**Kick-off: feeder for multi-head weighing lines**

Our packaging-line customers need a small electromagnetic vibratory feeder with a tray, to meter dry foods such as nuts, sweets and snacks into scales. Several stand side by side in a ring, with the outlets pointing outward. No goods may fall between neighbouring trays or off the back. We expect to build 600 a year. It is a mid-priced machine: cost matters, but steady dosing matters more.

**Feeding**
- Deliver 0.6 m³/h with goods lying 20 mm deep. Up to 1 kg lies on the tray.
- The tray floor is at least 300 mm long, and at least 50 mm wide at the outlet.
- The stroke must not surge when the tray runs empty, nor die when it is full.
- Flow stops within half a second of switching off.
- Some goods are slightly sticky and must not cling to the tray.

**Fitting in**
- At most 440 mm long, 220 mm wide and 290 mm high, and at most 12 kg, so that one person can lift it in.
- The customers' frame offers four 1/4-20 UNC screws on 133 × 73 mm, reaching up to 8 mm into the machine. Little vibration may reach the frame, because the scales share it.
- The existing controller gives each feeder 230 V at 60 Hz, adjustable, and at most 0.25 A.

**Duty and surroundings**
- Sixteen hours a day, 250 days a year, for five years without a broken spring or tray.
- Indoors, 5 to 40 °C, with food dust and crumbs. The tray is brushed and wiped, and touches food.
- No live part can be reached without tools. Metal that a hand can touch is earthed or doubly insulated.
- Coil and cord can be changed from behind with hand tools, with the tray left in place.

**Design reasoning**

**What the tray has to do**

At the outlet, goods 20 mm deep between sloping walls fill about 15 cm². So 0.6 m³/h, or 167 cm³/s, means 0.11 m/s. With a stroke of 2.2 mm at 60 Hz the tray peaks at π × 60 × 2.2 = 415 mm/s. I expect goods to travel at about a third of that, 0.14 m/s. The peak acceleration is (2π × 60)² × 1.1 mm = 156 m/s², sixteen times gravity, so every gram on the tray has to earn its place. Five years are 4.3 thousand million strokes, so springs and welds must stay below their endurance limits.

A motor with unbalanced weights would shake the tray, but it coasts through resonance after switch-off and dribbles goods into a weighed portion. A magnet stops pulling within one cycle. Fed with full alternating current it pulls 120 times a second. At equal acceleration the stroke is then a quarter and the tray speed a half, which is too slow. A diode in series gives 60 pulls.

**Two masses, and what holds them apart**

The tray side comes to about 2.05 kg and the base to 7.9 kg. The base swings back by 2.2 × 2.05 / 7.9 = 0.6 mm, on four rubber feet. A 4 kg base would swing 1.1 mm and shake the scales more, so I spend the mass allowance on iron. The stroke between the two is 2.8 mm, or 1.4 mm each way.

The springs lean 20° to throw the goods forward and up. A second leaf pack behind the coil would block the coil's way out. So one pack stands in front, and behind it two lever arms with 70 mm centres turn in rubber torsion springs. Nothing slides or needs oil, and the rubber damps the tray at switch-off. The arms stand 28 mm apart, so the magnet pulls between them.

The leaves are glass-reinforced plastic (GRP), 61 mm wide and 46 mm free between the clamps. Steel as stiff as a 1.6 mm leaf would be 0.82 mm thick and see 3Etδ/L² = 341 MPa at each stroke, at clamped edges that fret. GRP at 28 GPa sees 89 MPa, against 138 MPa for unlimited life. One leaf as stiff as the whole pack would be 2.5 mm thick and see 141 MPa, so I use four of 1.6 mm, with 1 mm phenolic spacers.

With rigid clamps the pack has 4Ebt³/L³ = 287 N/mm. The two masses act as 1.63 kg, which gives 67 Hz. Clamps, tie bar and rubber give a little, and I estimate 62 Hz. I want to be just above the mains: goods add mass and bring the tray nearer to resonance while they damp it, so the stroke should hold. Tuned below, goods would take it further away. The clamps' give is uncertain, so leaves are graded by stiffness in 2% steps and picked on the bench.

**A magnet that is also the frame**

A laminated core with an open coil would need its own bracket and a dust cover. Instead the base is one grey iron casting that serves as frame, reaction mass, coil housing and magnetic yoke. Sand casting suits this shape at 600 a year; a core forms the 82 mm coil cavity. A ductile iron backplate closes the rear. Its register fits into the housing, so the flux need not cross the 2.5 mm gasket gap. The armature screws into the tie bar and enters through a rubber diaphragm. Armature and plunger are turned mild steel, slit against eddy currents.

The gap at rest is 3.75 mm, which leaves 2.35 mm at full stroke. A gap of 2.5 mm would leave 1.1 mm before any caking or overvoltage. The wide gap costs current. I estimate a crest pull of 48 N; on about 290 mm² of pole that takes 0.64 T, or 1,900 ampere-turns. With 4,700 turns that is 0.40 A at the crest, and about 0.21 A effective for half waves. The 0.315 mm wire then carries 2.7 A/mm², and its 169 ohms make 7.5 W of heat.

The plunger has an M24 × 1.5 thread and is set from outside. A polyurethane buffer stands 1.5 mm proud of its face and stops the armature after 2.25 mm, before the poles meet. To set the gap, turn the plunger in until the buffer touches, back it out one and a half turns, and lock it.

Coil, diode, joints and earth screw are potted in epoxy on the backplate. No wire can swing, and the whole unit comes out rearward after four M6 bolts.

**The tray**

The tray is 1.5 mm stainless 304, punched on a turret and folded on a brake, so it needs no press tool of its own. Its 54° walls carry wings in front and heels behind that narrow toward the rear. One lip curls over the plain lip of the next tray. Dimples 0.4 mm high hold sticky goods off the sheet. A 6 mm mount is welded underneath, since threads in 1.5 mm sheet would not hold. A laser-cut end plate closes the rear, with a flexible polyurethane guard above it.

The tie bar joins tray, leaves, levers and armature. It is cast in A356 aluminium; iron would nearly triple its weight on the moving side.

**Putting it together**

Feet go into the body first, then the lower torsion spring and the diaphragm. The tie bar, with its own torsion spring and armature, is passed into the housing. Levers follow hand tight, then leaves, spacers and clamp bars. The leaf bolts are tightened before the lever bolts, so that the levers settle without strain. The potted coil unit goes in from behind, and the welded tray is bolted on from below. Feet, fasteners, terminals, diode and the cord with its moulded elbow are bought.

**Check against the brief**

- Size: met, 399 × 198 × 257 mm at rest, and about 2 mm more in motion, within 440 × 220 × 290 mm.
- Mass: met, about 10 kg of the 12 allowed.
- Tray floor: met, 330 mm long and 57 mm flat at the outlet, against 300 and 50 mm.
- Frame screws: met, four sockets 9 mm deep on 133 × 73 mm.
- Feed rate: to be tested; 0.14 m/s would give 0.76 m³/h.
- Steady stroke, empty and with 1 kg: to be tested on the graded leaves.
- Stopping: to be tested. With about 13 N of damping I expect 0.3 s.
- Sticky goods: to be tested.
- Food dust, 5 to 40 °C, wiping and food contact: to be tested. Gasket and diaphragm seal the housing and the tray is stainless, but its blackened inside and the polyurethane guard still need proof that they suit food.
- Spillage: to be tested in a full ring. The 120 mm guards are wider than the 103 mm tray ends and will meet the neighbours first, so their lap has to be drawn, and their width or corners fitted to it, before that test.
- Vibration into the frame: to be tested.
- Current: 0.21 A by estimate, to be tested. With 300 g caked on the tray, a coil of 4,400 turns would take 0.26 A and miss the limit. The 4,700 turns bring this to 0.26 × 4,400 / 4,700 = 0.24 A or less, but the pull may drop by 12%, so the feed rate, and the current with caked goods, have to be tested.
- Five years: to be tested. The leaves have margin at the running stroke. At the buffer, rigid clamps would mean 143 MPa; with their give I estimate 120 MPa, and 127 MPa while the buffer is being squeezed. The limit is 138 MPa, only 9% above that estimate, so this isn't shown yet. Three leaves, two of them 1.8 mm thick, would make as stiff a pack but see 127 × 1.8 / 1.6 = 143 MPa there, over it. Drumming on the buffer is the warning to stop, but the leaves can't depend on someone hearing it. The clamps' give, the tuning and the peak stress have to be tested before release, as has the life of the torsion rubbers, which turn 1.1° each way. At the toes of the tray's weld I estimate a stress range of 43 MPa, against 58 MPa for weld class FAT 100 at ten million cycles, but only about 44 MPa at 4.3 thousand million. That is no margin for an estimate: the toe stress has to be worked out in detail, and the mount's lobes enlarged if it doesn't come out lower.
- Live parts: met in the machine, where all joints are potted behind a bolted plate. The cord's open end has to be wired inside the controller.
- Touchable metal: the body is earthed. Tray and levers hang on GRP and rubber, and the armature is kept from the winding by 2 mm of bobbin and 3 mm of air. The insulation is to be tested.
- Coil and cord change: met, as one unit on four M6 bolts, rearward with the tray on.
- Cost: not costed; prices at 600 a year have to be obtained.

Two more points stay open. With leaves in front and levers behind, the tray pitches. I estimate a throw of 24° at the outlet but 42° at the rear, so goods hop more steeply there. If that unsettles the flow, the levers must change in length or place. And a tray wall may ring near 117 Hz, close to twice the mains frequency, which I will watch on the first machine. Before that, the wall needs a stiffening fold or bead, and its frequency worked out again.

design.py (build123d, millimetres) builds the pieces and their assembly, and ends with product, the parts list, where each made piece names the folder of its shop programs. Its other words: bodies: what moves as one, the first standing still; joins: how the copies of a body hold; joints: a tree, each at 0 in the pose drawn; after: joints that move first; holds_by: the pair that keeps a setting, or hand, or load; stops: copies that meet at the end of a range; loops: pins that close a linkage; springs: their two ends; cables: drawn only; order: each copy with the way it comes from, and how far; show: about six seconds of the product at work; stands: false if it is held, hung or bolted down; mounted: what a wall, door or bench holds; comes_out: pulls right out; along: threaded on before the wire is fixed; flexes: a piece that bends as the hinge; bends: pressed aside as the other moves; in_place: wound, tied or threaded where it sits; carries: the load of its use; yearly: how many are made in a year; spec: the ratings, loads, sizes and flows of such a product; drives: what moves each axis; tools: tool points with their payload; harnesses: wires and cables with their ends, holds and runs, cut to length. Part 1 of 2:

FILE: design.py
"""Electromagnetic vibratory feeder with tray. The outlet points to -x."""

from collections import namedtuple
from math import ceil, cos, degrees, floor, radians, sin, tan

from build123d import *


# ---- Drive line: u runs along the stroke (rearward and down), v up along the springs
LEAN = 20
U = Vector(cos(radians(LEAN)), 0, -sin(radians(LEAN)))
V = Vector(sin(radians(LEAN)), 0, cos(radians(LEAN)))
Y = Vector(0, 1, 0)
AXIS_V = 126  # coil, armature and plunger
TRAY_STROKE, BODY_STROKE = 2.2, 0.6  # peak to peak: the body swings on its feet against the tray
STROKE = TRAY_STROKE + BODY_STROKE
AIR_GAP = 3.75  # so wide that even at resonance, where only damping limits the swing, 1.6 stay between the poles
FREE_TRAVEL = 2.25  # from rest to the buffer in the plunger, which only overvoltage or a knock reaches

# ---- Feet
FOOT_D, FOOT_H, FOOT_EDGE_R = 25, 28, 1
FOOT_XS, FOOT_Y = (-1, 132), 36.5
FOOT_THREAD, FOOT_PITCH = 6.35, 1.27  # 1/4-20 UNC stud and mounting hole
FOOT_STUD, FOOT_SOCKET, FOOT_TAP = 10, 9, 12

# ---- Sand castings
DRAFT, EDGE_R, ROOT_R = 1, 3, 3
BOSS_DRAFT, BOSS_ROOT_R = 8, 2
BODY_STOCK, TIE_STOCK, PLATE_STOCK = 2.5, 2, 2  # on the faces that are machined

# ---- Body
BODY_W, BODY_FRONT_X, BODY_CORNER_R = 104, -13.5, 12
PARTING_Z = FOOT_H
DECK_Z, HOUSING_Z, HOUSING_RS, DECK_R = 43.5, 145, (19, 24), 10
HOUSING_U, REAR_U = 54.5, 126
KEEL_XS, KEEL_Z, KEEL_W, KEEL_R, KEEL_DRAFT = (16, 115), 20, 103, 7, 3
NOSE_X, NOSE_W, NOSE_TRIM = -17.5, 40, 2
RIDGE_W, RIDGE_Z, RIDGE_X, RIDGE_R = 69, 58, 7, 8
FOOT_BOSS_D, FOOT_BOSS_H = 13, 10
RAMP_XS, RAMP_Z = (13, 46), 51
LUG_W, LUG_R, LUG_EDGE_R, LUG_DRAFT, SKIRT_R = 25, 13.5, 2.5, 3, 7
RIB_W, RIB_Z = 8, 76
CAVITY_D, CAVITY_U, FLOOR_D, THROAT_D = 82, 66, 77, 27
REGISTER_D, REGISTER_H, REGISTER_PLAY = 86, 7, 0.15  # centres the plunger and carries the flux
REGISTER_SEAT_H = 18  # past the register, to clear the foot of the potting
SEAT_TAP, REAR_TAP = 19, 12  # thread depths
DIAPHRAGM_D, DIAPHRAGM_T = 39, 1.5
DIAPHRAGM_SEAT_D, DIAPHRAGM_SEAT_H, DIAPHRAGM_RING_H, DIAPHRAGM_WEB = 37, 7.5, 2, 0.8
FOLD_Z, FOLD_ROOM = 3, 0.4  # the fold's centre behind the housing's face, and its room to stem and seat
COLLAR_SEAT_D, COLLAR_L, COLLAR_GRIP, GLUE_PLAY = 22, 3, 0.8, 0.1  # the diaphragm's collar is stretched into a groove of the armature
NAMEPLATE, NAMEPLATE_R, NAMEPLATE_U = (67, 61, 0.5), 1, 91.5

# ---- Tuning springs
SEAT_U = -26.5
CLAMP_VS = (42.5, 104.5)
CLAMP_H, CLAMP_T, SPACER_T = 16, 8, 1
LEAF_W, LEAF_T, LEAF_CORNER_R = 61, 1.6, 0.5
# Eight plies of non-woven spring laminate: 28 GPa along the leaf, and 138 MPa for unlimited life. The stroke asks 75, and the free travel 120.
# With the give of clamps, tie bar and rubber they tune the empty tray to 62 Hz, above the mains: goods bring it nearer to resonance as they damp it,
# so its stroke doesn't grow when it runs empty. Leaves are graded by stiffness in steps of 2%, and picked until the empty stroke is right at full voltage.
LEAVES = 4
SPRING_BOLT_YS, SPRING_BOLT_L = (-20, 0, 20), 35
SPACER_US = [SEAT_U - k * (LEAF_T + SPACER_T) for k in range(LEAVES + 1)]
CLAMP_U = SPACER_US[-1] - SPACER_T
LEDGE_V = CLAMP_VS[0] - CLAMP_H / 2 - 1

# ---- Lever arms and rubber torsion springs
PIVOT_U, PIVOT_VS = 17, (76, 146)
ARM_L, ARM_W, ARM_T, ARM_CORNER_R = PIVOT_VS[1] - PIVOT_VS[0], 15, 3, 1
RUBBER_D, RUBBER_GRIP = 19, 0.8  # the bore, and how much larger the free rubber is; 70 Shore A, since softer rubber lets the tray pitch
RUBBER_LS = (24, 20)  # free, at the sleeve and at the rim: pressed in, its cones fill out level with the lug, clear of the arms
RUBBER_EDGE, LEAD_IN = 0.5, 1
SLEEVE_D, SLEEVE_BORE, SLEEVE_L, SLEEVE_EDGE = 12, 6.2, 28, 0.3
ARM_BOLT_L = 45

# ---- Tie bar
TIE_W, TIE_XS, TIE_Z, TIE_T, TIE_CORNER_R = 70, (-11, 104), 150, 5, 3
POST_US, BLOCK_U, BLOCK_V, BLOCK_Z = (-23.5, -15), -8, 113, 94.5
HAUNCH = ((0, 8, 12), (18, 7, 11), (34, 0, 3))  # y, depth under the platform, radius to the post
HAUNCH_X, HAUNCH_V = 64, 120  # where it runs out in platform and post
BOSS_U, BOSS_D = 36, 24
TRAY_BOLT_XS, TRAY_BOLT_Y, TRAY_BOLT_L = (-1, 94), 18, 12  # their threads lie under the flat floor, clear of the weld under its bends
LAND_L, LAND_T = 16.5, 5.5  # pads that are milled under both ends for the bolt heads
LAND_Z = TIE_Z - LAND_T

# ---- Magnet
POLE_D, POLE_U, POLE_SLIT, POLE_SLIT_L = 22, 86, 1.2, 26
ARMATURE_L = POLE_U - BOSS_U
STUD_D, STUD_PITCH, STUD_L, STUD_RELIEF, STUD_NECK = 10, 1.5, 22, 3, 7.8
STEM_L, STEM_FLATS_L = 40, 7
EDGE_BREAK, CHAMFER = 0.5, 1
PLUNGER_D, PLUNGER_PITCH, PLUNGER_L, PLUNGER_NOSE, PLUNGER_SLIT_L = 24, 1.5, 59, 22, 20
DRIVER_SLOT_W, DRIVER_SLOT_H = 2.5, 3
BUFFER_SEAT_D, BUFFER_T = 10, 6  # polyurethane, 90 Shore A
BUFFER_SEAT_H = BUFFER_T - (AIR_GAP - FREE_TRAVEL)
RUBBER_T, SQUEEZED_T, CUSHION_W = 3, 2.5, 8  # gasket and coil cushion, 40 Shore A
COIL_U, COIL_L, COIL_D, JACKET_D = CAVITY_U + SQUEEZED_T, 38, 68, 74
COIL_TURNS, COIL_WIRE, COIL_AMPS, MAINS_VOLTS, MAINS_HZ = 4700, 0.315, 0.25, 230, 60
COIL_END_U = COIL_U + COIL_L
JACKET_FOOT_D, JACKET_FOOT_HS, FREEBOARD = 84, (7, 15), 1  # the resin stands on the backplate, and stops under the bobbin's front face
BOBBIN_BORE, BOBBIN_WALL, BOBBIN_D, BOBBIN_R, FLANGE_DRAFT, BORE_DRAFT = 30, 2, 70, 1, 0.4, 0.4
TERMINALS = ((-17, 26), (0, 26), (15, -26))  # live, diode to coil, neutral
TERMINAL_BOSS, TERMINAL_BOSS_D, TERMINAL_PIN, TERMINAL_PIN_L, TERMINAL_NECK, TERMINAL_H = 3, 5, 2, 4, 1.6, 6
TERMINAL_HOLE = 1.9  # the pin's knurl, which bites 0.2 more, is drawn plain
TURRET_D, TURRET_T, TURRET_PITCH = 4, 0.8, 2.6  # two grooves, each for one wire
LEAD_SLOTS = ((45, 17), (-25, 30))  # angle and inner radius: the start comes in at the tube, and the finish leaves from the last layer
LEAD_SLOT_W, LEAD_OUT = 3, 2.5
CORE_ROOM, LEAD_ROOM, FORK_D, FORK_L = 4.5, 2.5, 9, 8  # the resin closes round the wires; their rooms in it are drawn a little wider
DIODE_D, DIODE_L, DIODE_LEAD = 2.7, 5.2, 0.8  # DO-41

# ---- Backplate
PLATE_W, PLATE_H, PLATE_T, PLATE_R = 100, 96, 3, 3
GASKET_W, GASKET_H = PLATE_W + 1, PLATE_H + 1
GASKET_SPACER_D = 10  # a steel ring round each bolt takes its pull and sets the gasket's squeeze
PLATE_U = REAR_U + SQUEEZED_T
REGISTER_U, PLATE_FACE_U = PLATE_U - REGISTER_H, PLATE_U + PLATE_T
PLATE_BOLTS, PLATE_BOLT_L = (84, 72), 16
SPOT_FACE_D, SPOT_FACE_H = 13, 0.3
NUT_BOSS_D, CORD_BOSS_D, PLATE_BOSS_H, PLATE_BOSS_DRAFT = 44, 25, 3, 15
NUT_U = PLATE_FACE_U + PLATE_BOSS_H
HUB_D, HUB_L, HUB_BORE, HUB_THREAD_L = 36, PLATE_U - COIL_END_U, 25, 22
HUB_SPIGOT_D, HUB_SPIGOT = BOBBIN_BORE - 0.2, 8
CORD_AT, CORD_D = (-10, -31), 10
CORD_SLOT, CORD_LEAD_IN = (16, 12), 1  # oblong, so that the elbow can't turn
RELIEF_D, RELIEF_L, RELIEF_H, RELIEF_R, MOUTH_Z = 19, 9.5, 16, 3, 9
RELIEF_TURN = -55  # from straight down toward the side: the cord passes under the lower bolt, and leaves room for a socket
RELIEF_NECK, RELIEF_GRIP, RELIEF_BARB = NUT_U - REGISTER_U, 0.5, (0.8, 3)  # the neck is squeezed in its slot, and the barb is cast into the resin
BARB_ANGLE = 25
EARTH_AT, EARTH_L, EARTH_TAP, RING_T = (30, 16), 6, 5.5, 0.8

# ---- Tray: corners and bend lines as (x, distance from the centre line) in the flat blank
SHEET_T, BEND_R, CURL_R, SOFT_R = 1.5, 3, 4.5, 12
MOUNT_T, MOUNT_LOBE_R, MOUNT_WAIST_R = 6, 13, 55
MOUNT_LOBE_Y, MOUNT_WAIST_Y = 46, 9  # corners before rounding
MOUNT_X, TRAY_Z = sum(TRAY_BOLT_XS) / 2, TIE_Z + MOUNT_T
SEAM_LEG = 1.5  # fillet weld all round the mount
SEAM_LAND = 1.5  # plain sheet on both sides of that weld, so that no dimple crosses it
FLOOR_XS, TIP_X, TIP_Y, TIP_RS = (-155.5, 174.5), -193.5, 95.5, (1, 5)
WALL_LINE, WALL_ANGLE = ((FLOOR_XS[0], 30.5), (FLOOR_XS[1], 26)), 54
WING_LINE, WING_ANGLE = ((TIP_X, 40), (-2, 130.5)), 32
FLARE_LINE, FLARE_ANGLE = ((TIP_X, 71), (-163, 101.5)), -26
HEEL_LINE, HEEL_ANGLE = ((8, 132.5), (175.5, 32)), -27
LIP_LINE, LIP_ANGLE = ((17, 135), (181.2, 54)), 68
REAR_EDGE = ((FLOOR_XS[1], 24), (175.2, 28), (177.1, 35), (180.9, 51.5), (182.2, 56))  # from floor to lip; folded, it lies on the tray end
LIP_ROOT, LIP_H, LIP_CORNER_R = 2.2, 7.5, 4
CURL_ROOT, CURL_AT, CURL_ANGLE, CURLED_LIP_H, CURL_SETBACK = 10, 19, -180, 31, 5
DIMPLE_L, DIMPLE_W, DIMPLE_H = 8.5, 1.8, 0.4
DIMPLE_MARGIN = 1.55  # the pattern stops short of edges and bends
DIMPLE_PITCH, DIMPLE_X = (20, 4), 6
LIP_DIMPLES, LIP_DIMPLE_RISE = (6.55, -6.55, -12.1), 4.9  # rows on the curled lip and the heels, from the lip's bend line
END_W, END_VS, END_NOTCH, END_RS, WELD_GAP = 103, (201, 234), (15.5, 9), (4, 1), 0.1
END_U = Vector(FLOOR_XS[1], 0, TRAY_Z).dot(U) + WELD_GAP
GUARD_W, GUARD_T, GUARD_VS, GUARD_RS = 120, 3, (199, 231, 257), (6, 20)
GUARD_BEND, GUARD_BEND_R = 24, 12
GUARD_SCREW_Y, GUARD_SCREW_V, GUARD_SCREW_L = 43, 207, 12

# ---- Standard parts
M4, M5, M6, M8 = 4, 5, 6, 8
PITCH = {M4: 0.7, M5: 0.8, M6: 1, FOOT_THREAD: FOOT_PITCH, M8: 1.25, STUD_D: STUD_PITCH}
TAP_DRILL = {M4: 3.3, M5: 4.2, M6: 5, FOOT_THREAD: 5.1, M8: 6.8, STUD_D: 8.5}
TAP_MOUTH, TAP_ROOM, DRILL_POINT = 0.3, 3, 140  # chamfer, pitches drilled past a blind thread, degrees
CLEARANCE = {M4: 4.5, M5: 5.5, M6: 6.6, M8: 8.5}
FLATS = {M4: 7, M5: 8, M6: 10, M8: 13, PLUNGER_D: 36}
HEAD_H, NUT_H = {M5: 3.5, M6: 4, M8: 5.3}, {M4: 3.2, M6: 5.2, PLUNGER_D: 12}
LOCK_WASHERS = {M4: (4.1, 7.6, 0.9), M5: (5.1, 9.2, 1.2), M6: (6.1, 11.8, 1.6), M8: (8.1, 14.8, 2)}  # DIN 127 B: bore, outside, thickness
SPLIT, PAN_HEAD, INSERT_NUT_H = 0.6, (8, 3.1), 5  # M4: ISO 7045 and ISO 10511
CAP_HEAD, CAP_SOCKET = (7, 4), (3, 2.2)  # M4: ISO 4762
WIDE_WASHER = (4.3, 12, 1)  # M4: ISO 7093; bore, outside, thickness

ON_BASE = (Align.CENTER, Align.CENTER, Align.MIN)
HANGING = (Align.CENTER, Align.CENTER, Align.MAX)


def at(u, v, y=0):
    """A point given along the stroke, up the springs and across the machine."""
    return U * u + V * v + Y * y


def side(u, v):
    """The same point in a side view."""
    return at(u, v).X, at(u, v).Z


def level(u, z):
    """Where the leaning face u passes the height z, in a side view."""
    return (u - z * U.Z) / U.X, z


def rearward(u, v=AXIS_V, y=0):
    return Plane(at(u, v, y), x_dir=Y, z_dir=U)


def forward(u, v=AXIS_V, y=0):
    return Plane(at(u, v, y), x_dir=-Y, z_dir=-U)


def across(v, y, way=1):
    """A plane on a lever pivot, facing along it."""
    return Plane(at(PIVOT_U, v, y), x_dir=V, z_dir=Y * way)


def near(shapes, *points):
    """The vertices or edges whose middles lie nearest to the points."""
    return [min(shapes, key=lambda s: (s.center() - Vector(p)).length) for p in points]


def rounded(*corners):
    """An outline through corners (x, y) or (x, y, radius)."""
    with BuildSketch(mode=Mode.PRIVATE) as outline:
        with BuildLine():
            Polyline([c[:2] for c in corners], close=True)
        make_face()
        for corner in corners:
            if len(corner) == 3:
                fillet(near(outline.vertices(), corner[:2]), corner[2])
    return outline.sketch


def other_hand(corners):
    return [(x, -y, *radius) for x, y, *radius in corners[::-1]]


def turned(*corners):
    """A half section (radius, z) to revolve."""
    return Plane.XZ * rounded(*corners)


# ---- Castings


def blend(casting, feature, radius):
    """Joins a feature to the casting, with a fillet all round its root."""
    before = casting.part
    add(feature.part)
    fillet([e for e in new_edges(before, feature.part, combined=casting.part) if e.center().Z > PARTING_Z + 1], radius)


def cast_boss(d, height, taper, root_r, edge_r):
    """A drafted boss on z = 0, with its root fillet."""
    foot, toe = d / 2, d / 2 + root_r
    with BuildPart(mode=Mode.PRIVATE) as boss:
        revolve(turned((0, -1), (toe, -1), (toe, 0), (foot, 0, root_r), (foot - height * tan(radians(taper)), height, edge_r), (0, height)), Axis.Z)
    return boss.part


def tapped_hole(d, depth):
    """The room of a tapped hole, along z from its countersunk mouth to the drill's point."""
    core, drilled = TAP_DRILL[d] / 2, depth + TAP_ROOM * PITCH[d]
    point = drilled + core / tan(radians(DRILL_POINT / 2))
    with BuildPart(mode=Mode.PRIVATE) as hole:
        revolve(turned((0, 0), (d / 2 + TAP_MOUTH, 0), (d / 2, TAP_MOUTH), (d / 2, depth), (core, depth), (core, drilled), (0, point)), Axis.Z)
    return hole.part


def torsion_bore(v):
    """The room of a rubber spring, with a lead-in on the side that it is pressed in from."""
    bore, mouth = RUBBER_D / 2, LEAD_IN - LUG_W / 2
    with BuildPart(mode=Mode.PRIVATE) as hole:
        revolve(turned((0, mouth - 2 * LEAD_IN), (bore + 2 * LEAD_IN, mouth - 2 * LEAD_IN), (bore, mouth), (bore, SLEEVE_L / 2), (0, SLEEVE_L / 2)), Axis.Z)
    return across(v, 0) * hole.part


def keel():
    """Reaction mass between the feet, with a tongue to the front where the iron is poured in."""
    half, tongue, depth = KEEL_W / 2, NOSE_W / 2, PARTING_Z - KEEL_Z
    corners = [(NOSE_X, -tongue, KEEL_R), (KEEL_XS[0], -tongue, 2 * KEEL_R), (KEEL_XS[0], -half, KEEL_R), (KEEL_XS[1], -half, KEEL_R)]
    parting = Plane((0, 0, PARTING_Z), x_dir=(1, 0, 0), z_dir=(0, 0, -1))
    with BuildPart(mode=Mode.PRIVATE) as mass:
        extrude(parting * rounded(*corners, *other_hand(corners)), depth, dir=parting.z_dir, taper=KEEL_DRAFT)
        fillet(mass.edges().group_by(Axis.Z)[0], EDGE_R)
        # Its root fillet runs out at the deck's edge
        with Locations(parting):
            Box(3 * BODY_W, 2 * BODY_W, depth, align=HANGING)
        fillet(mass.faces().filter_by(Plane.XY).sort_by(Axis.Z)[1].inner_wires()[0].edges(), ROOT_R)
        edge = [(NOSE_X, -BODY_W / 2), (FOOT_XS[1], -BODY_W / 2)]
        extrude(parting * rounded(*edge, *other_hand(edge)), 2 * depth, dir=parting.z_dir, taper=2 * DRAFT, mode=Mode.INTERSECT)
    return mass.part


def body_casting():
    """The body's outside as it is cast, drawn to both sides from the parting under the deck."""
    pivot_x, pivot_z = side(PIVOT_U, PIVOT_VS[0])
    rear, sunk = REAR_U + BODY_STOCK, PARTING_Z + 1
    with BuildPart() as body:
        # Deck and leaning coil housing
        profile = rounded(
            (NOSE_X, PARTING_Z), level(rear, PARTING_Z), (*level(rear, HOUSING_Z), HOUSING_RS[1]), (*level(HOUSING_U, HOUSING_Z), HOUSING_RS[0]),
            (*level(HOUSING_U, DECK_Z), DECK_R), (NOSE_X, DECK_Z))
        extrude(Plane.XZ * profile, BODY_W, both=True)
        far_x = level(rear, HOUSING_Z)[0]
        plan = rounded((BODY_FRONT_X, -BODY_W / 2, BODY_CORNER_R), (far_x, -BODY_W / 2), (far_x, BODY_W / 2), (BODY_FRONT_X, BODY_W / 2, BODY_CORNER_R))
        extrude(Plane.XY.offset(PARTING_Z) * plan, HOUSING_Z, taper=DRAFT, mode=Mode.INTERSECT)
        upper_edges = body.edges().filter_by_position(Axis.Z, DECK_Z - 0.1, HOUSING_Z + 0.1)
        fillet([e for e in upper_edges if abs(e.center().Y) > 1 or e.center().X < 0], EDGE_R)
        # Spring ridge with its nose and ramp
        with BuildPart(mode=Mode.PRIVATE) as ridge:
            ramp_end = (2 * RAMP_XS[1] - RAMP_XS[0], 2 * DECK_Z - RAMP_Z)
            profile = rounded(
                (NOSE_X, PARTING_Z), (ramp_end[0], PARTING_Z), ramp_end, (RAMP_XS[0], RAMP_Z, RIDGE_R), (RIDGE_X, RIDGE_Z, RIDGE_R),
                (*level(SEAT_U - BODY_STOCK, RIDGE_Z), 5), (NOSE_X + (DECK_Z - PARTING_Z) * tan(radians(1.5 * DRAFT)), DECK_Z, RIDGE_R))
            extrude(Plane.XZ * profile, RIDGE_W, both=True)
            with BuildSketch(Plane.XY.offset(PARTING_Z)):
                Rectangle(2 * far_x, RIDGE_W)
            extrude(amount=RIDGE_Z, taper=2 * DRAFT, mode=Mode.INTERSECT)
            fillet([e for e in ridge.edges() if abs(e.center().Y) > 1 and e.center().Z > sunk and e.center().X < ramp_end[0] - 1], RIDGE_R / 2)
        blend(body, ridge, ROOT_R)
        # Pedestal of the lower torsion spring, and its rib to the housing
        with BuildPart(mode=Mode.PRIVATE) as pedestal:
            with BuildSketch(Plane.XZ):
                with BuildLine():
                    crown = CenterArc((pivot_x, pivot_z), LUG_R, LUG_DRAFT, 180 - 2 * LUG_DRAFT)
                    flanks = [PolarLine(crown @ end, (crown @ end).Y - sunk, way * LUG_DRAFT - 90, length_mode=LengthMode.VERTICAL) for end, way in ((0, 1), (1, -1))]
                    Line(flanks[0] @ 1, flanks[1] @ 1)
                make_face()
            extrude(amount=LUG_W, both=True)
            with BuildSketch(Plane.XY.offset(sunk)):
                Rectangle(2 * far_x, LUG_W + 2 * (pivot_z - sunk) * tan(radians(DRAFT)))
            extrude(amount=pivot_z, taper=DRAFT, mode=Mode.INTERSECT)
            fillet([e for e in pedestal.edges() if abs(e.center().Y) > 1 and e.center().Z > DECK_Z], LUG_EDGE_R)
        blend(body, pedestal, SKIRT_R)
        with BuildPart(mode=Mode.PRIVATE) as rib:
            with BuildSketch(Plane.YZ.offset(pivot_x)):
                add(rounded((-RIB_W / 2 - 1, sunk), (RIB_W / 2 + 1, sunk), (RIB_W / 2, RIB_Z, EDGE_R), (-RIB_W / 2, RIB_Z, EDGE_R)))
            extrude(amount=level(CAVITY_U, RIB_Z)[0] - pivot_x)
        blend(body, rib, ROOT_R)
        # Bosses over the front feet
        with Locations(*[(FOOT_XS[0], y, DECK_Z) for y in (-FOOT_Y, FOOT_Y)]):
            add(cast_boss(FOOT_BOSS_D, FOOT_BOSS_H, BOSS_DRAFT, BOSS_ROOT_R, RIDGE_R / 2))
        add(keel())
    return body.part


def coil_cavity():
    """The cored room of the coil"""
    with BuildPart(mode=Mode.PRIVATE) as cavity:
        with BuildSketch(forward(REAR_U + 2 * BODY_STOCK)):
            Circle(CAVITY_D / 2)
        extrude(amount=REAR_U + BODY_STOCK - CAVITY_U, taper=DRAFT)
        fillet(cavity.edges().sort_by(Axis((0, 0, 0), U))[0], ROOT_R)
    return cavity.part


def make_body():
    with BuildPart() as body:
        add(body_casting())
        add(coil_cavity(), mode=Mode.SUBTRACT)
        # Nose, where the gate was, and the feet's threads
        split(bisect_by=Plane.YZ.offset(NOSE_X + NOSE_TRIM))
        with Locations(*[(x, y, FOOT_H) for x in FOOT_XS for y in (-FOOT_Y, FOOT_Y)]):
            add(tapped_hole(FOOT_THREAD, FOOT_TAP), mode=Mode.SUBTRACT)
        # Gasket face, the backplate's seat, and the floor and throat of the cavity
        split(bisect_by=rearward(REAR_U), keep=Keep.BOTTOM)
        with Locations(forward(REAR_U)):
            Cylinder(REGISTER_D / 2, REGISTER_SEAT_H, align=ON_BASE, mode=Mode.SUBTRACT)
            Cylinder(FLOOR_D / 2, REAR_U - CAVITY_U, align=ON_BASE, mode=Mode.SUBTRACT)
            Cylinder(THROAT_D / 2, REAR_U - HOUSING_U, align=ON_BASE, mode=Mode.SUBTRACT)
            with GridLocations(*PLATE_BOLTS, 2, 2):
                add(tapped_hole(M6, REAR_TAP), mode=Mode.SUBTRACT)
        # Seats of the springs and of the diaphragm
        with Locations(forward(SEAT_U, LEDGE_V)):
            Box(BODY_W, 3 * CLAMP_H, 2 * CLAMP_H, align=(Align.CENTER, Align.MIN, Align.MIN), mode=Mode.SUBTRACT)
        with Locations(*[rearward(SEAT_U, CLAMP_VS[0], y) for y in SPRING_BOLT_YS]):
            add(tapped_hole(M8, SEAT_TAP), mode=Mode.SUBTRACT)
        with Locations(rearward(HOUSING_U)):
            Cylinder(DIAPHRAGM_SEAT_D / 2, DIAPHRAGM_SEAT_H, align=ON_BASE, mode=Mode.SUBTRACT)
            Cone((DIAPHRAGM_SEAT_D + LEAD_IN) / 2, DIAPHRAGM_SEAT_D / 2, LEAD_IN / 2, align=ON_BASE, mode=Mode.SUBTRACT)
        add(torsion_bore(PIVOT_VS[0]), mode=Mode.SUBTRACT)
    return body.part


def tie_bar_casting():
    """The tie bar as it is cast, drawn to both sides from the parting in its middle."""
    under, top, seat = TIE_Z - TIE_T, TIE_Z + TIE_STOCK, SEAT_U - TIE_STOCK
    front_end, rear_end = (
        [(x, top), (x, under - TIE_STOCK), (x + way * (LAND_L - 2 * TIE_STOCK), under - TIE_STOCK), (x + way * (LAND_L - 1), under)] for x, way in zip(TIE_XS, (1, -1)))
    with BuildPart() as bar:
        # Platform, post and spring block
        profile = rounded(
            *front_end, (*level(POST_US[0], under), ROOT_R + 1), (*side(POST_US[0], BLOCK_V + 5), ROOT_R + 1), side(seat, BLOCK_V), level(seat, BLOCK_Z),
            (*level(BLOCK_U, BLOCK_Z), EDGE_R), (*side(BLOCK_U, BLOCK_V - 1), 2), (*side(POST_US[1], BLOCK_V + 1), ROOT_R + 1), (*level(POST_US[1], under), ROOT_R + 1),
            *rear_end[::-1])
        extrude(Plane.XZ * profile, TIE_W / 2, dir=Y)
        draft([f for f in bar.faces() if abs(f.normal_at().Y) < 0.5], Plane((0, TIE_W / 2, 0), z_dir=Y), DRAFT)
        fillet(near(bar.edges(), *[(x, TIE_W / 2, (under + top) / 2) for x in TIE_XS]), TIE_CORNER_R)
        # A haunch carries the springs' moment from the post to the lug, and fades out toward the sides
        back = [(HAUNCH_X, under), (HAUNCH_X, under + 1), level(POST_US[1] - 1, under + 1), side(POST_US[1] - 1, HAUNCH_V), side(POST_US[1], HAUNCH_V)]
        loft([Plane.XZ.offset(-y) * rounded(*back, (*level(POST_US[1], under - depth), radius)) for y, depth, radius in HAUNCH], ruled=True)
        # Lug for the upper torsion spring, ending in the armature's boss
        with BuildPart(mode=Mode.PRIVATE) as lug:
            with BuildSketch(rearward(PIVOT_U - LUG_R)):
                Circle(LUG_W / 2)
                Rectangle(LUG_W, 2 * LUG_W, align=(Align.CENTER, Align.MIN))
                split(bisect_by=Plane.YZ)
            extrude(amount=2 * LUG_R)
            draft(lug.faces().filter_by(Axis((0, 0, 0), U)), Plane((0, LUG_W / 2, 0), z_dir=Y), DRAFT)
            fillet([e for e in lug.edges() if e.center().Y > 1 and abs(e.center().dot(U) - PIVOT_U) > 1 and e.center().Z < under], LUG_EDGE_R)
            split(bisect_by=Plane.XY.offset(TIE_Z), keep=Keep.BOTTOM)
        before = bar.part
        add(lug.part)
        fillet([e for e in new_edges(before, lug.part, combined=bar.part) if e.center().Y > 1], LUG_EDGE_R)
        with BuildPart() as boss:
            with BuildSketch(rearward(PIVOT_U)):
                Circle(BOSS_D / 2)
                split(bisect_by=Plane.YZ)
            extrude(amount=BOSS_U + TIE_STOCK - PIVOT_U)
            draft(boss.faces().sort_by(Axis.X)[-1], Plane((0, LUG_W / 2, 0), z_dir=Y), 2 * DRAFT)
        mirror(about=Plane.XZ)
    return bar.part


def make_tie_bar():
    with BuildPart() as bar:
        add(tie_bar_casting())
        # Platform, with lands and holes for the tray's bolts
        split(bisect_by=Plane.XY.offset(TIE_Z), keep=Keep.BOTTOM)
        with Locations(*[(x, 0, LAND_Z) for x in TIE_XS]):
            Box(2 * LAND_L, 2 * TIE_W, 2 * TIE_STOCK, align=HANGING, mode=Mode.SUBTRACT)
        with Locations(*[(x, y, LAND_Z) for x in TRAY_BOLT_XS for y in (-TRAY_BOLT_Y, TRAY_BOLT_Y)]):
            Cylinder(CLEARANCE[M5] / 2, LAND_T, align=ON_BASE, mode=Mode.SUBTRACT)
        # Spring seat
        with Locations(forward(SEAT_U, CLAMP_VS[1])):
            Box(2 * TIE_W, 2.5 * CLAMP_H, 2 * TIE_STOCK, align=ON_BASE, mode=Mode.SUBTRACT)
        with Locations(*[rearward(SEAT_U, CLAMP_VS[1], y) for y in SPRING_BOLT_YS]):
            add(tapped_hole(M8, BLOCK_U - SEAT_U + 1), mode=Mode.SUBTRACT)
        # Shoulder and thread for the armature
        with Locations(forward(BOSS_U)):
            Cylinder(BOSS_D, 2 * TIE_STOCK, align=HANGING, mode=Mode.SUBTRACT)
            add(tapped_hole(STUD_D, BOSS_U - PIVOT_U + LUG_R + 1), mode=Mode.SUBTRACT)
        add(torsion_bore(PIVOT_VS[1]), mode=Mode.SUBTRACT)
    return bar.part


# ---- Tuning springs, lever arms and torsion springs


def make_leaf_spring():
    span = CLAMP_VS[1] - CLAMP_VS[0]
    with BuildPart() as leaf:
        with BuildSketch():
            RectangleRounded(LEAF_W, span + CLAMP_H, LEAF_CORNER_R)
            with Locations(*[(y, v) for y in SPRING_BOLT_YS for v in (-span / 2, span / 2)]):
                Circle(CLEARANCE[M8] / 2, mode=Mode.SUBTRACT)
        extrude(amount=LEAF_T)
    return leaf.part


def make_leaf_spacer():
    with BuildPart() as spacer:
        with BuildSketch():
            RectangleRounded(LEAF_W, CLAMP_H, LEAF_CORNER_R)
            with Locations(*[(y, 0) for y in SPRING_BOLT_YS]):
                Circle(CLEARANCE[M8] / 2, mode=Mode.SUBTRACT)
        extrude(amount=SPACER_T)
    return spacer.part


def make_clamp_bar():
    with BuildPart() as bar:
        with BuildSketch():
            Rectangle(LEAF_W, CLAMP_H)
            with Locations(*[(y, 0) for y in SPRING_BOLT_YS]):
                Circle(CLEARANCE[M8] / 2, mode=Mode.SUBTRACT)
        extrude(amount=CLAMP_T)
    return bar.part


def make_lever_arm():
    with BuildPart() as arm:
        with BuildSketch():
            RectangleRounded(ARM_L + ARM_W, ARM_W, ARM_CORNER_R)
            with GridLocations(ARM_L, 0, 2, 1):
                Circle(SLEEVE_BORE / 2, mode=Mode.SUBTRACT)
        extrude(amount=ARM_T)
    return arm.part


def make_torsion_rubber():
    sleeve, rim, (bond, band) = SLEEVE_D / 2, (RUBBER_D + RUBBER_GRIP) / 2, (length / 2 for length in RUBBER_LS)
    with BuildPart() as rubber:
        end = [(rim, band, RUBBER_EDGE), (sleeve + RUBBER_EDGE, bond), (sleeve, bond)]
        revolve(turned(*other_hand(end), *end), Axis.Z)
    return rubber.part


def make_torsion_sleeve():
    with BuildPart() as sleeve:
        with BuildSketch():
            Circle(SLEEVE_D / 2)
            Circle(SLEEVE_BORE / 2, mode=Mode.SUBTRACT)
        extrude(amount=SLEEVE_L / 2, both=True)
        chamfer(sleeve.edges().filter_by(GeomType.CIRCLE).group_by(SortBy.RADIUS)[-1], SLEEVE_EDGE)
    return sleeve.part


# ---- Magnet


def make_armature():
    stud, neck, pole, stem = STUD_D / 2, STUD_NECK / 2, POLE_D / 2, BOSS_D / 2
    groove, groove_z = COLLAR_SEAT_D / 2, HOUSING_U - DIAPHRAGM_T - BOSS_U
    with BuildPart() as armature:
        revolve(turned(
            (0, -STUD_L), (stud - CHAMFER, -STUD_L), (stud, CHAMFER - STUD_L), (stud, -STUD_RELIEF), (neck, -STUD_RELIEF), (neck, 0), (stem, 0),
            (stem, groove_z), (groove, groove_z), (groove, groove_z + COLLAR_L), (stem, groove_z + COLLAR_L),
            (stem, STEM_L), (pole, STEM_L + CHAMFER), (pole, ARMATURE_L - EDGE_BREAK), (pole - EDGE_BREAK, ARMATURE_L), (0, ARMATURE_L)), Axis.Z)
        # Spanner flats, behind the diaphragm and the throat
        with Locations((0, 0, STEM_L - STEM_FLATS_L)), GridLocations(0, POLE_D + STEM_FLATS_L, 1, 2):
            Box(POLE_D, STEM_FLATS_L, STEM_FLATS_L + CHAMFER, align=ON_BASE, mode=Mode.SUBTRACT)
        # Slit against eddy currents
        with Locations((0, 0, ARMATURE_L)):
            Box(POLE_SLIT, 2 * BOSS_D, POLE_SLIT_L, align=HANGING, mode=Mode.SUBTRACT)
    return armature.part


def make_plunger():
    pole, thread = POLE_D / 2, PLUNGER_D / 2
    with BuildPart() as plunger:
        revolve(turned(
            (0, 0), (pole - EDGE_BREAK, 0), (pole, EDGE_BREAK), (pole, PLUNGER_NOSE - CHAMFER), (thread, PLUNGER_NOSE), (thread, PLUNGER_L - CHAMFER),
            (thread - CHAMFER, PLUNGER_L), (0, PLUNGER_L)), Axis.Z)
        Box(2 * PLUNGER_D, POLE_SLIT, PLUNGER_SLIT_L, align=ON_BASE, mode=Mode.SUBTRACT)
        Cylinder(BUFFER_SEAT_D / 2, BUFFER_SEAT_H, align=ON_BASE, mode=Mode.SUBTRACT)
        # Screwdriver slot
        with Locations((0, 0, PLUNGER_L)):
            Box(2 * PLUNGER_D, DRIVER_SLOT_W, DRIVER_SLOT_H, align=HANGING, mode=Mode.SUBTRACT)
    return plunger.part


def make_pole_buffer():
    """Stands proud of the plunger's face, and stops the armature before the poles meet or the leaves are overstrained."""
    with BuildPart() as buffer:
        with BuildSketch():
            Circle(BUFFER_SEAT_D / 2 - GLUE_PLAY)
        extrude(amount=BUFFER_T)
    return buffer.part


def make_diaphragm():
    """A thin fold rolls between a flanged ring that is glued to the housing and a collar that goes with the armature."""
    groove, seat, rim = (COLLAR_SEAT_D - COLLAR_GRIP) / 2, (DIAPHRAGM_SEAT_D - GLUE_PLAY) / 2, DIAPHRAGM_D / 2
    inner, outer, face, collar = BOSS_D / 2 + FOLD_ROOM, DIAPHRAGM_SEAT_D / 2 - FOLD_ROOM, -DIAPHRAGM_T, COLLAR_L - DIAPHRAGM_T
    with BuildPart() as diaphragm:
        with BuildSketch(Plane.XZ):
            add(rounded((groove, face), (inner + DIAPHRAGM_WEB, face, RUBBER_EDGE), (inner + DIAPHRAGM_WEB, FOLD_Z), (inner, FOLD_Z), (inner, collar), (groove, collar)))
            add(rounded(
                (outer - DIAPHRAGM_WEB, face, RUBBER_EDGE), (rim, face, DIAPHRAGM_T / 2), (rim, 0), (seat, 0), (seat, DIAPHRAGM_RING_H), (outer, FOLD_Z),
                (outer - DIAPHRAGM_WEB, FOLD_Z)))
            with BuildLine():
                arcs = [CenterArc(((inner + outer) / 2, FOLD_Z), (outer - inner) / 2 - wall, 0, 180) for wall in (0, DIAPHRAGM_WEB)]
                for end in (0, 1):
                    Line(arcs[0] @ end, arcs[1] @ end)
            make_face()
        revolve(axis=Axis.Z)
    return diaphragm.part


def spool():
    """Tube and flanges of the bobbin."""
    bore, tube, rim = BOBBIN_BORE / 2, BOBBIN_BORE / 2 + BOBBIN_WALL, BOBBIN_D / 2
    with BuildPart(mode=Mode.PRIVATE) as plain:
        revolve(turned(
            (bore + BORE_DRAFT, 0), (rim, 0), (rim, BOBBIN_WALL - FLANGE_DRAFT), (tube, BOBBIN_WALL, BOBBIN_R), (tube, COIL_L - BOBBIN_WALL, BOBBIN_R),
            (rim, COIL_L - BOBBIN_WALL + FLANGE_DRAFT), (rim, COIL_L), (bore, COIL_L)), Axis.Z)
    return plain.part


def make_bobbin():
    with BuildPart() as bobbin:
        add(spool())
        with Locations(*[(x, y, COIL_L + TERMINAL_BOSS) for x, y in TERMINALS]):
            Cone(TERMINAL_BOSS_D / 2 + 0.1, TERMINAL_BOSS_D / 2, TERMINAL_BOSS, align=HANGING)
            fillet(near(bobbin.edges().filter_by_position(Axis.Z, COIL_L - 0.1, COIL_L + 0.1), *[(x, y, COIL_L) for x, y in TERMINALS]), BOBBIN_R)
            Cylinder(TERMINAL_HOLE / 2, TERMINAL_PIN_L, align=HANGING, mode=Mode.SUBTRACT)
            fillet(bobbin.edges(Select.LAST).filter_by(GeomType.CIRCLE).group_by(Axis.Z)[0], EDGE_BREAK)
        # Slots for the ends of the wire, open to the rim
        with BuildSketch(Plane.XY.offset(COIL_L)):
            for angle, radius in LEAD_SLOTS:
                with PolarLocations(radius + BOBBIN_D / 4, 1, angle):
                    SlotOverall(BOBBIN_D / 2, LEAD_SLOT_W)
        extrude(amount=-BOBBIN_WALL - BOBBIN_R, taper=DRAFT, mode=Mode.SUBTRACT)
    return bobbin.part


def make_coil_winding():
    tube, flange = (BOBBIN_BORE + BOBBIN_WALL) / 2, BOBBIN_WALL / 2
    with BuildPart() as winding:
        revolve(turned((tube, flange), (COIL_D / 2, flange), (COIL_D / 2, COIL_L - flange), (tube, COIL_L - flange)), Axis.Z)
        add(spool(), mode=Mode.SUBTRACT)
    return winding.part


def wire_room(way, d):
    with BuildPart(mode=Mode.PRIVATE) as room:
        with BuildLine():
            path = Spline([(x, y, u - COIL_U) for x, y, u in way])
        with BuildSketch(Plane(path @ 0, z_dir=path % 0)):
            Circle(d / 2)
        sweep()
    return room.part


def make_coil_jacket():
    """Resin round the winding, the terminals, the diode, the cord's barb and cores, and the earth screw."""
    base, slope, foot = REGISTER_U - COIL_U, tan(radians(DRAFT)), JACKET_FOOT_D / 2
    step, waist = (base - height for height in JACKET_FOOT_HS)
    with BuildPart() as jacket:
        revolve(turned(
            (HUB_D / 2, FREEBOARD), (JACKET_D / 2, FREEBOARD), (JACKET_D / 2 + waist * slope, waist), (foot - (base - step) * slope, step), (foot, base),
            (HUB_D / 2, base)), Axis.Z)
        add([make_bobbin(), make_coil_winding()], mode=Mode.SUBTRACT)
        with Locations(*[(x, y, COIL_L + TERMINAL_BOSS + TERMINAL_H) for x, y in TERMINALS]):
            Cylinder(TURRET_D / 2, TERMINAL_H + TERMINAL_PIN_L, align=HANGING, mode=Mode.SUBTRACT)
        potted = [DIODE_PLACE * make_diode(), ELBOW * make_strain_relief(),
                  EARTH_PLACE * make_lock_washer(*LOCK_WASHERS[M4]), EARTH_PLACE.offset(LOCK_WASHERS[M4][2]) * make_earth_screw()]
        add([rearward(COIL_U).to_local_coords(piece) for piece in potted], mode=Mode.SUBTRACT)
        # The wires, from where the cord forks and from the winding
        with Locations((*CORD_AT, CORE_U - COIL_U + 1)):
            Cylinder(FORK_D / 2, FORK_L + 1, align=HANGING, mode=Mode.SUBTRACT)
        for way in CORE_WAYS.values():
            add(wire_room([(*CORD_AT, LAY_U + 1.5), *way], CORE_ROOM), mode=Mode.SUBTRACT)
        for way in LEAD_WAYS:
            add(wire_room(way, LEAD_ROOM), mode=Mode.SUBTRACT)
    return jacket.part


def make_coil_cushion():
    with BuildPart() as cushion:
        with BuildSketch():
            Circle(COIL_D / 2)
            Circle(COIL_D / 2 - CUSHION_W, mode=Mode.SUBTRACT)
        extrude(amount=RUBBER_T)
    return cushion.part


# ---- Backplate


def backplate_casting():
    """The backplate as it is cast, drawn to both sides from the parting under its flange; z = 0 is the gasket face."""
    register, hub, disc = REGISTER_D / 2 + PLATE_STOCK, HUB_D / 2 + PLATE_STOCK, -REGISTER_H - PLATE_STOCK
    end, toe, slope = -HUB_L - HUB_SPIGOT - PLATE_STOCK, PLATE_H / 2 - EDGE_BREAK, tan(radians(2 * DRAFT))
    with BuildPart() as plate:
        with BuildSketch(Plane.XY.offset(-PLATE_STOCK)):
            RectangleRounded(PLATE_W, PLATE_H, PLATE_R)
        extrude(amount=PLATE_STOCK + PLATE_T, taper=2 * DRAFT)
        fillet(plate.edges().group_by(Axis.Z)[-1], CHAMFER)
        # Bosses for the lock nut and the cord, which run into each other
        with BuildSketch(Plane.XY.offset(PLATE_T)) as bosses:
            Circle(NUT_BOSS_D / 2)
            with Locations(CORD_AT):
                Circle(CORD_BOSS_D / 2)
            fillet(bosses.vertices().sort_by_distance(Vector(CORD_AT) / 2)[:2], ROOT_R)
        extrude(amount=PLATE_BOSS_H + PLATE_STOCK, taper=PLATE_BOSS_DRAFT)
        fillet(plate.faces().filter_by(Plane.XY).sort_by(Axis.Z)[1].inner_wires()[0].edges(), BOSS_ROOT_R)
        with Locations((0, 0, PLATE_T)), GridLocations(*PLATE_BOLTS, 2, 2):
            add(cast_boss(SPOT_FACE_D - 2 * BOSS_ROOT_R, PLATE_STOCK, BOSS_DRAFT, BOSS_ROOT_R, EDGE_BREAK / 2))
        # Register, and the hub that carries coil and plunger
        revolve(turned(
            (0, 0), (toe, 0), (toe, -PLATE_STOCK), (register + REGISTER_H * slope, -PLATE_STOCK, BOSS_ROOT_R), (register, disc, PLATE_STOCK),
            (hub + (disc - end) * slope, disc, ROOT_R), (hub, end, EDGE_R), (0, end)), Axis.Z)
    return plate.part


def make_backplate():
    register, hub, spigot, bore, thread = (REGISTER_D - REGISTER_PLAY) / 2, HUB_D / 2, HUB_SPIGOT_D / 2, HUB_BORE / 2, PLUNGER_D / 2
    end, top = -HUB_L - HUB_SPIGOT, PLATE_T + PLATE_BOSS_H
    with BuildPart() as plate:
        add(backplate_casting())
        # Turned: the coil's spigot and shoulder, hub, register, gasket face and the plunger's thread
        revolve(turned(
            (bore, end), (spigot - EDGE_BREAK, end), (spigot, end + CHAMFER), (spigot, -HUB_L), (hub - EDGE_BREAK, -HUB_L), (hub, EDGE_BREAK - HUB_L),
            (hub, -REGISTER_H), (register - EDGE_BREAK, -REGISTER_H), (register, EDGE_BREAK - REGISTER_H), (register, 0), (PLATE_W, 0), (PLATE_W, top),
            (bore, top), (thread, top - EDGE_BREAK), (thread, top - HUB_THREAD_L), (bore, top - HUB_THREAD_L - EDGE_BREAK)), Axis.Z, mode=Mode.INTERSECT)
        with Locations((0, 0, PLATE_T)), GridLocations(*PLATE_BOLTS, 2, 2):
            CounterBoreHole(CLEARANCE[M6] / 2, SPOT_FACE_D / 2, SPOT_FACE_H)
        with BuildSketch(Pos(*CORD_AT, top)):
            SlotOverall(*CORD_SLOT, rotation=RELIEF_TURN)
        extrude(amount=-top - REGISTER_H, mode=Mode.SUBTRACT)
        chamfer(plate.edges(Select.LAST).group_by(Axis.Z)[-1], CORD_LEAD_IN)
        with Locations((*EARTH_AT, -REGISTER_H)):
            add(tapped_hole(M4, EARTH_TAP), mode=Mode.SUBTRACT)
    return plate.part


def make_gasket():
    with BuildPart() as gasket:
        with BuildSketch():
            RectangleRounded(GASKET_W, GASKET_H, PLATE_R)
            Circle(REGISTER_D / 2, mode=Mode.SUBTRACT)
            with GridLocations(*PLATE_BOLTS, 2, 2):
                Circle(GASKET_SPACER_D / 2, mode=Mode.SUBTRACT)
        extrude(amount=RUBBER_T)
    return gasket.part


def make_gasket_spacer():
    with BuildPart() as spacer:
        with BuildSketch():
            Circle(GASKET_SPACER_D / 2)
            Circle(CLEARANCE[M6] / 2, mode=Mode.SUBTRACT)
        extrude(amount=SQUEEZED_T)
    return spacer.part


def make_nameplate():
    with BuildPart() as plate:
        with BuildSketch():
            RectangleRounded(*NAMEPLATE[:2], NAMEPLATE_R)
        extrude(amount=NAMEPLATE[2])
    return plate.part


# ---- Tray


# What lies left of the line turns up by the angle; further: the bends of that flange
Bend = namedtuple("Bend", "line angle radius further", defaults=[()])


def left_of(start, end):
    return (Vector(end) - Vector(start)).normalized().rotate(Axis.Z, 90)


def beside(line, distance, at_start=0, at_end=0):
    """A line moved to its left, and drawn out at its ends."""
    start, end = (Vector(point) + left_of(*line) * distance for point in line)
    along = (end - start).normalized()
    return [(p.X, p.Y) for p in (start - along * at_start, end + along * at_end)]


def k_factor(radius, thickness):
    return 0.43 if radius <= 3 * thickness else 0.5


def allowance(bend, thickness):
    return radians(abs(bend.angle)) * (bend.radius + k_factor(bend.radius, thickness) * thickness)


def fold(flat, bends, thickness, place=Location()):
    """Folds a flat face. Gives its panels, each as a face of the flat with its place, and the solids of panels and bends."""
    panels, solids = [], []
    for bend in bends:
        (start, end), left = map(Vector, bend.line), left_of(*bend.line)
        width = left * allowance(bend, thickness)
        flange, flat = flat.split(Plane(start - width / 2, z_dir=left), Keep.BOTH)
        flange, strip = flange.split(Plane(start + width / 2, z_dir=left), Keep.BOTH)
        crease, root = ([Vector(v) for v in ends.sort_by(Axis(start, end - start))] for ends in strip.vertices().group_by(Axis(start, left), tol_digits=3))
        centre = start - width / 2 + Vector(0, 0, bend.radius + thickness if bend.angle > 0 else -bend.radius)
        sections = []
        for part in (0, 0.25, 0.5, 0.75, 1):
            turn = place * Pos(centre) * Location((0, 0, 0), end - start, bend.angle * part) * Pos(-centre - width * part)
            a, b = (p + (q - p) * part for p, q in zip(crease, root))
            sections.append(turn * Wire.make_polygon([a, b, b + Vector(0, 0, thickness), a + Vector(0, 0, thickness)]))
        # A bend that meets the blank's edge at a slant gets shorter as it turns
        square = all((q - p - width).length < 0.001 for p, q in zip(crease, root))
        axis = Axis(centre, (end - start) * bend.angle).located(place)
        solids.append(Solid.revolve(Face(sections[0]), abs(bend.angle), axis) if square else Solid.make_loft(sections))
        more_panels, more_solids = fold(flange, bend.further, thickness, turn)
        panels, solids = panels + more_panels, solids + more_solids
    return [(flat, place), *panels], [place * Solid.extrude(flat, (0, 0, thickness)), *solids]


def tray_bends():
    """Each wall carries a wing with a flared tip, and a heel with a lip. The right lip curls over the left lip of the next tray in a ring of feeders."""
    curl = Bend(beside(LIP_LINE, CURL_AT), CURL_ANGLE, CURL_R)
    return [
        Bend(hand(WALL_LINE), WALL_ANGLE, BEND_R, [
            Bend(hand(HEEL_LINE), HEEL_ANGLE, SOFT_R, [Bend(hand(LIP_LINE), LIP_ANGLE, BEND_R, edge)]),
            Bend(hand(WING_LINE), WING_ANGLE, BEND_R, [Bend(hand(FLARE_LINE), FLARE_ANGLE, SOFT_R)])])
        for hand, edge in ((list, [curl]), (other_hand, []))]

def tray_blank():
    root = allowance(tray_bends()[0], SHEET_T) / 2 + 0.1
    notch, tip = beside(WALL_LINE, root)[0], beside(WALL_LINE, root, FLOOR_XS[0] - TIP_X)[0]
    lip_root, lip_top, curl_root = (beside(LIP_LINE, height) for height in (-LIP_ROOT, LIP_H, CURL_ROOT))
    front = [notch, (*tip, TIP_RS[0]), (TIP_X, TIP_Y, TIP_RS[1]), lip_root[0]]
    right = [*front, *beside(LIP_LINE, CURLED_LIP_H, at_end=-CURL_SETBACK), curl_root[1], *REAR_EDGE[::-1]]
    left = other_hand([*front, (*lip_top[0], LIP_CORNER_R), lip_top[1], *REAR_EDGE[::-1]])
    return rounded(*reversed(right + left)).face()


def mount_outline():
    x = (TIE_XS[1] - TIE_XS[0]) / 2
    with BuildSketch(mode=Mode.PRIVATE) as outline:
        add(rounded((-x, -MOUNT_LOBE_Y, MOUNT_LOBE_R), (0, -MOUNT_WAIST_Y, MOUNT_WAIST_R), (x, -MOUNT_LOBE_Y, MOUNT_LOBE_R), (x, 0), (-x, 0)))
        mirror(about=Plane.XZ)
    return outline.face()


def dimple_places(panel):
    """The staggered pattern, as far as it lies clear of a panel's edges and bends, and of the mount's weld."""
    box, (pitch, rise) = panel.bounding_box(), DIMPLE_PITCH
    rows, columns = range(floor(box.min.Y / rise), ceil(box.max.Y / rise)), range(floor(box.min.X / pitch) - 1, ceil(box.max.X / pitch))
    places = [(DIMPLE_X + (column + row % 2 / 2) * pitch, row * rise) for row in rows for column in columns]
    middle = Vector(panel.center().X, abs(panel.center().Y))
    if (middle - Vector(HEEL_LINE[0])).dot(left_of(*HEEL_LINE)) > 0:
        lines = [beside(LIP_LINE, distance) for distance in LIP_DIMPLES]
        ys = [row * LIP_DIMPLE_RISE for row in range(floor(box.min.Y / LIP_DIMPLE_RISE), ceil(box.max.Y / LIP_DIMPLE_RISE))]
        places = [(x0 + (abs(y) - y0) * (x1 - x0) / (y1 - y0), y) for y in ys for (x0, y0), (x1, y1) in lines]
    for edge in panel.edges().filter_by(GeomType.LINE).filter_by(lambda e: e.length > SHEET_T):
        start, left = edge @ 0, left_of(edge @ 0, edge @ 1)
        dx, dy, _ = left if (panel.center() - start).dot(left) > 0 else -left
        reach = abs(dx) * (DIMPLE_L - DIMPLE_W) / 2 + DIMPLE_W / 2 + DIMPLE_H
        places = [(x, y) for x, y in places if (x - start.X) * dx + (y - start.Y) * dy > reach + DIMPLE_MARGIN]
    if panel.is_inside((MOUNT_X, 0)):
        seam, half = Pos(MOUNT_X, 0) * mount_outline().outer_wire().offset_2d(SEAM_LEG / 2), (DIMPLE_L - DIMPLE_W) / 2
        clear = SEAM_LEG / 2 + SEAM_LAND + DIMPLE_W / 2 + DIMPLE_H
        places = [(x, y) for x, y in places if seam.distance_to(Edge.make_line((x - half, y), (x + half, y))) > clear]
    return places


def embossed(sheet, panels):
    """The folded sheet with oval dimples pressed through its panels."""
    with BuildPart(mode=Mode.PRIVATE) as dimple:
        with BuildSketch():
            SlotOverall(DIMPLE_L + 2 * DIMPLE_H, DIMPLE_W + 2 * DIMPLE_H)
        extrude(amount=DIMPLE_H, taper=45)
    foot, *dome = (Face(face.wrapped) for face in dimple.faces().sort_by(Axis.Z))
    rim, plain, formed = Wire(foot.outer_wire().wrapped), sheet.faces(), []
    for panel, place in panels:
        places = dimple_places(panel)
        for height in (0, SHEET_T) if places else ():
            spots = [place * Pos(x, y, height) for x, y in places]
            face = next(f for f in plain if f.is_inside(spots[0].position))
            plain.remove(face)
            formed += [Face(face.outer_wire(), [rim.moved(spot) for spot in spots]), *[f.moved(spot) for spot in spots for f in dome]]
    return Solid(Shell([*plain, *formed]))


def make_tray():
    panels, solids = fold(tray_blank(), tray_bends(), SHEET_T)
    with BuildPart() as tray:
        add(solids)
    return embossed(tray.part, panels)


def make_tray_end():
    half, (low, high) = END_W / 2, (v - GUARD_SCREW_V for v in END_VS)
    notch_x, notch_y = END_NOTCH[0] - half, high - END_NOTCH[1]
    with BuildPart() as end:
        with BuildSketch():
            # The notch clears the curl of the next tray
            top = [(*corner, END_RS[1]) for corner in ((half, high), (notch_x, high), (notch_x, notch_y), (-half, notch_y))]
            add(rounded((-half, low, END_RS[0]), (half, low, END_RS[0]), *top))
            with GridLocations(2 * GUARD_SCREW_Y, 0, 2, 1):
                Circle(CLEARANCE[M4] / 2, mode=Mode.SUBTRACT)
        extrude(amount=SHEET_T)
    return end.part


def guard_flat():
    """The guard's blank and its bend."""
    half, (low, crease, high) = GUARD_W / 2, (v - GUARD_SCREW_V for v in GUARD_VS)
    with BuildSketch(mode=Mode.PRIVATE) as blank:
        add(rounded((-half, low, GUARD_RS[0]), (half, low, GUARD_RS[0]), (half, high, GUARD_RS[1]), (-half, high, GUARD_RS[1])))
        with GridLocations(2 * GUARD_SCREW_Y, 0, 2, 1):
            Circle(CLEARANCE[M4] / 2, mode=Mode.SUBTRACT)
    return blank.face(), Bend(((-half, crease), (half, crease)), GUARD_BEND, GUARD_BEND_R)


def make_rear_guard():
    blank, bend = guard_flat()
    with BuildPart() as guard:
        add(fold(blank, [bend], GUARD_T)[1])
    return guard.part


def make_tray_mount():
    span = TRAY_BOLT_XS[1] - TRAY_BOLT_XS[0]
    with BuildPart() as mount:
        with BuildSketch():
            add(mount_outline())
            with GridLocations(span, 2 * TRAY_BOLT_Y, 2, 2):
                Circle(M5 / 2, mode=Mode.SUBTRACT)
        extrude(amount=MOUNT_T, dir=(0, 0, 1))
    return mount.part


# ---- Bought parts


def hexagon(flats, height):
    """A hexagon on z = 0 with its corners chamfered at both faces."""
    corner = flats / 2 / cos(radians(30))
    drop = (corner - flats / 2) * 0.8
    with BuildPart(mode=Mode.PRIVATE) as prism:
        with BuildSketch():
            RegularPolygon(corner, 6)
        extrude(amount=height)
        revolve(turned((0, 0), (flats / 2 - 0.05, 0), (corner + 0.05, drop), (corner + 0.05, height - drop), (flats / 2 - 0.05, height), (0, height)), Axis.Z, mode=Mode.INTERSECT)
    return prism.part


def make_bolt(d, length):
    with BuildPart() as bolt:
        Cylinder(d / 2, length, align=HANGING)
        chamfer(bolt.edges().sort_by(Axis.Z)[0], PITCH[d] / 2)
        add(hexagon(FLATS[d], HEAD_H[d]))
    return bolt.part


def make_nut(d):
    with BuildPart() as nut:
        add(hexagon(FLATS[d], NUT_H[d]))
        Hole(d / 2)
    return nut.part


def make_guard_nut():
    collar = FLATS[M4] / 2 - 0.2
    with BuildPart() as nut:
        add(hexagon(FLATS[M4], NUT_H[M4]))
        revolve(turned((0, NUT_H[M4]), (collar, NUT_H[M4]), (collar, INSERT_NUT_H, EDGE_BREAK), (0, INSERT_NUT_H)), Axis.Z)
        Hole(M4 / 2)
    return nut.part


def make_lock_washer(bore, outside, thickness):
    with BuildPart() as washer:
        with BuildSketch():
            Circle(outside / 2)
            Circle(bore / 2, mode=Mode.SUBTRACT)
            Rectangle(outside, SPLIT, align=(Align.MIN, Align.CENTER), mode=Mode.SUBTRACT)
        extrude(amount=thickness)
    return washer.part


def make_guard_washer():
    bore, outside, thickness = WIDE_WASHER
    with BuildPart() as washer:
        with BuildSketch():
            Circle(outside / 2)
            Circle(bore / 2, mode=Mode.SUBTRACT)
        extrude(amount=thickness)
    return washer.part


def screw_section(length, head_d, head_h, edge_r):
    shank, head = M4 / 2, head_d / 2
    return turned((0, -length), (shank - EDGE_BREAK, -length), (shank, EDGE_BREAK - length), (shank, 0), (head, 0), (head, head_h, edge_r), (0, head_h))
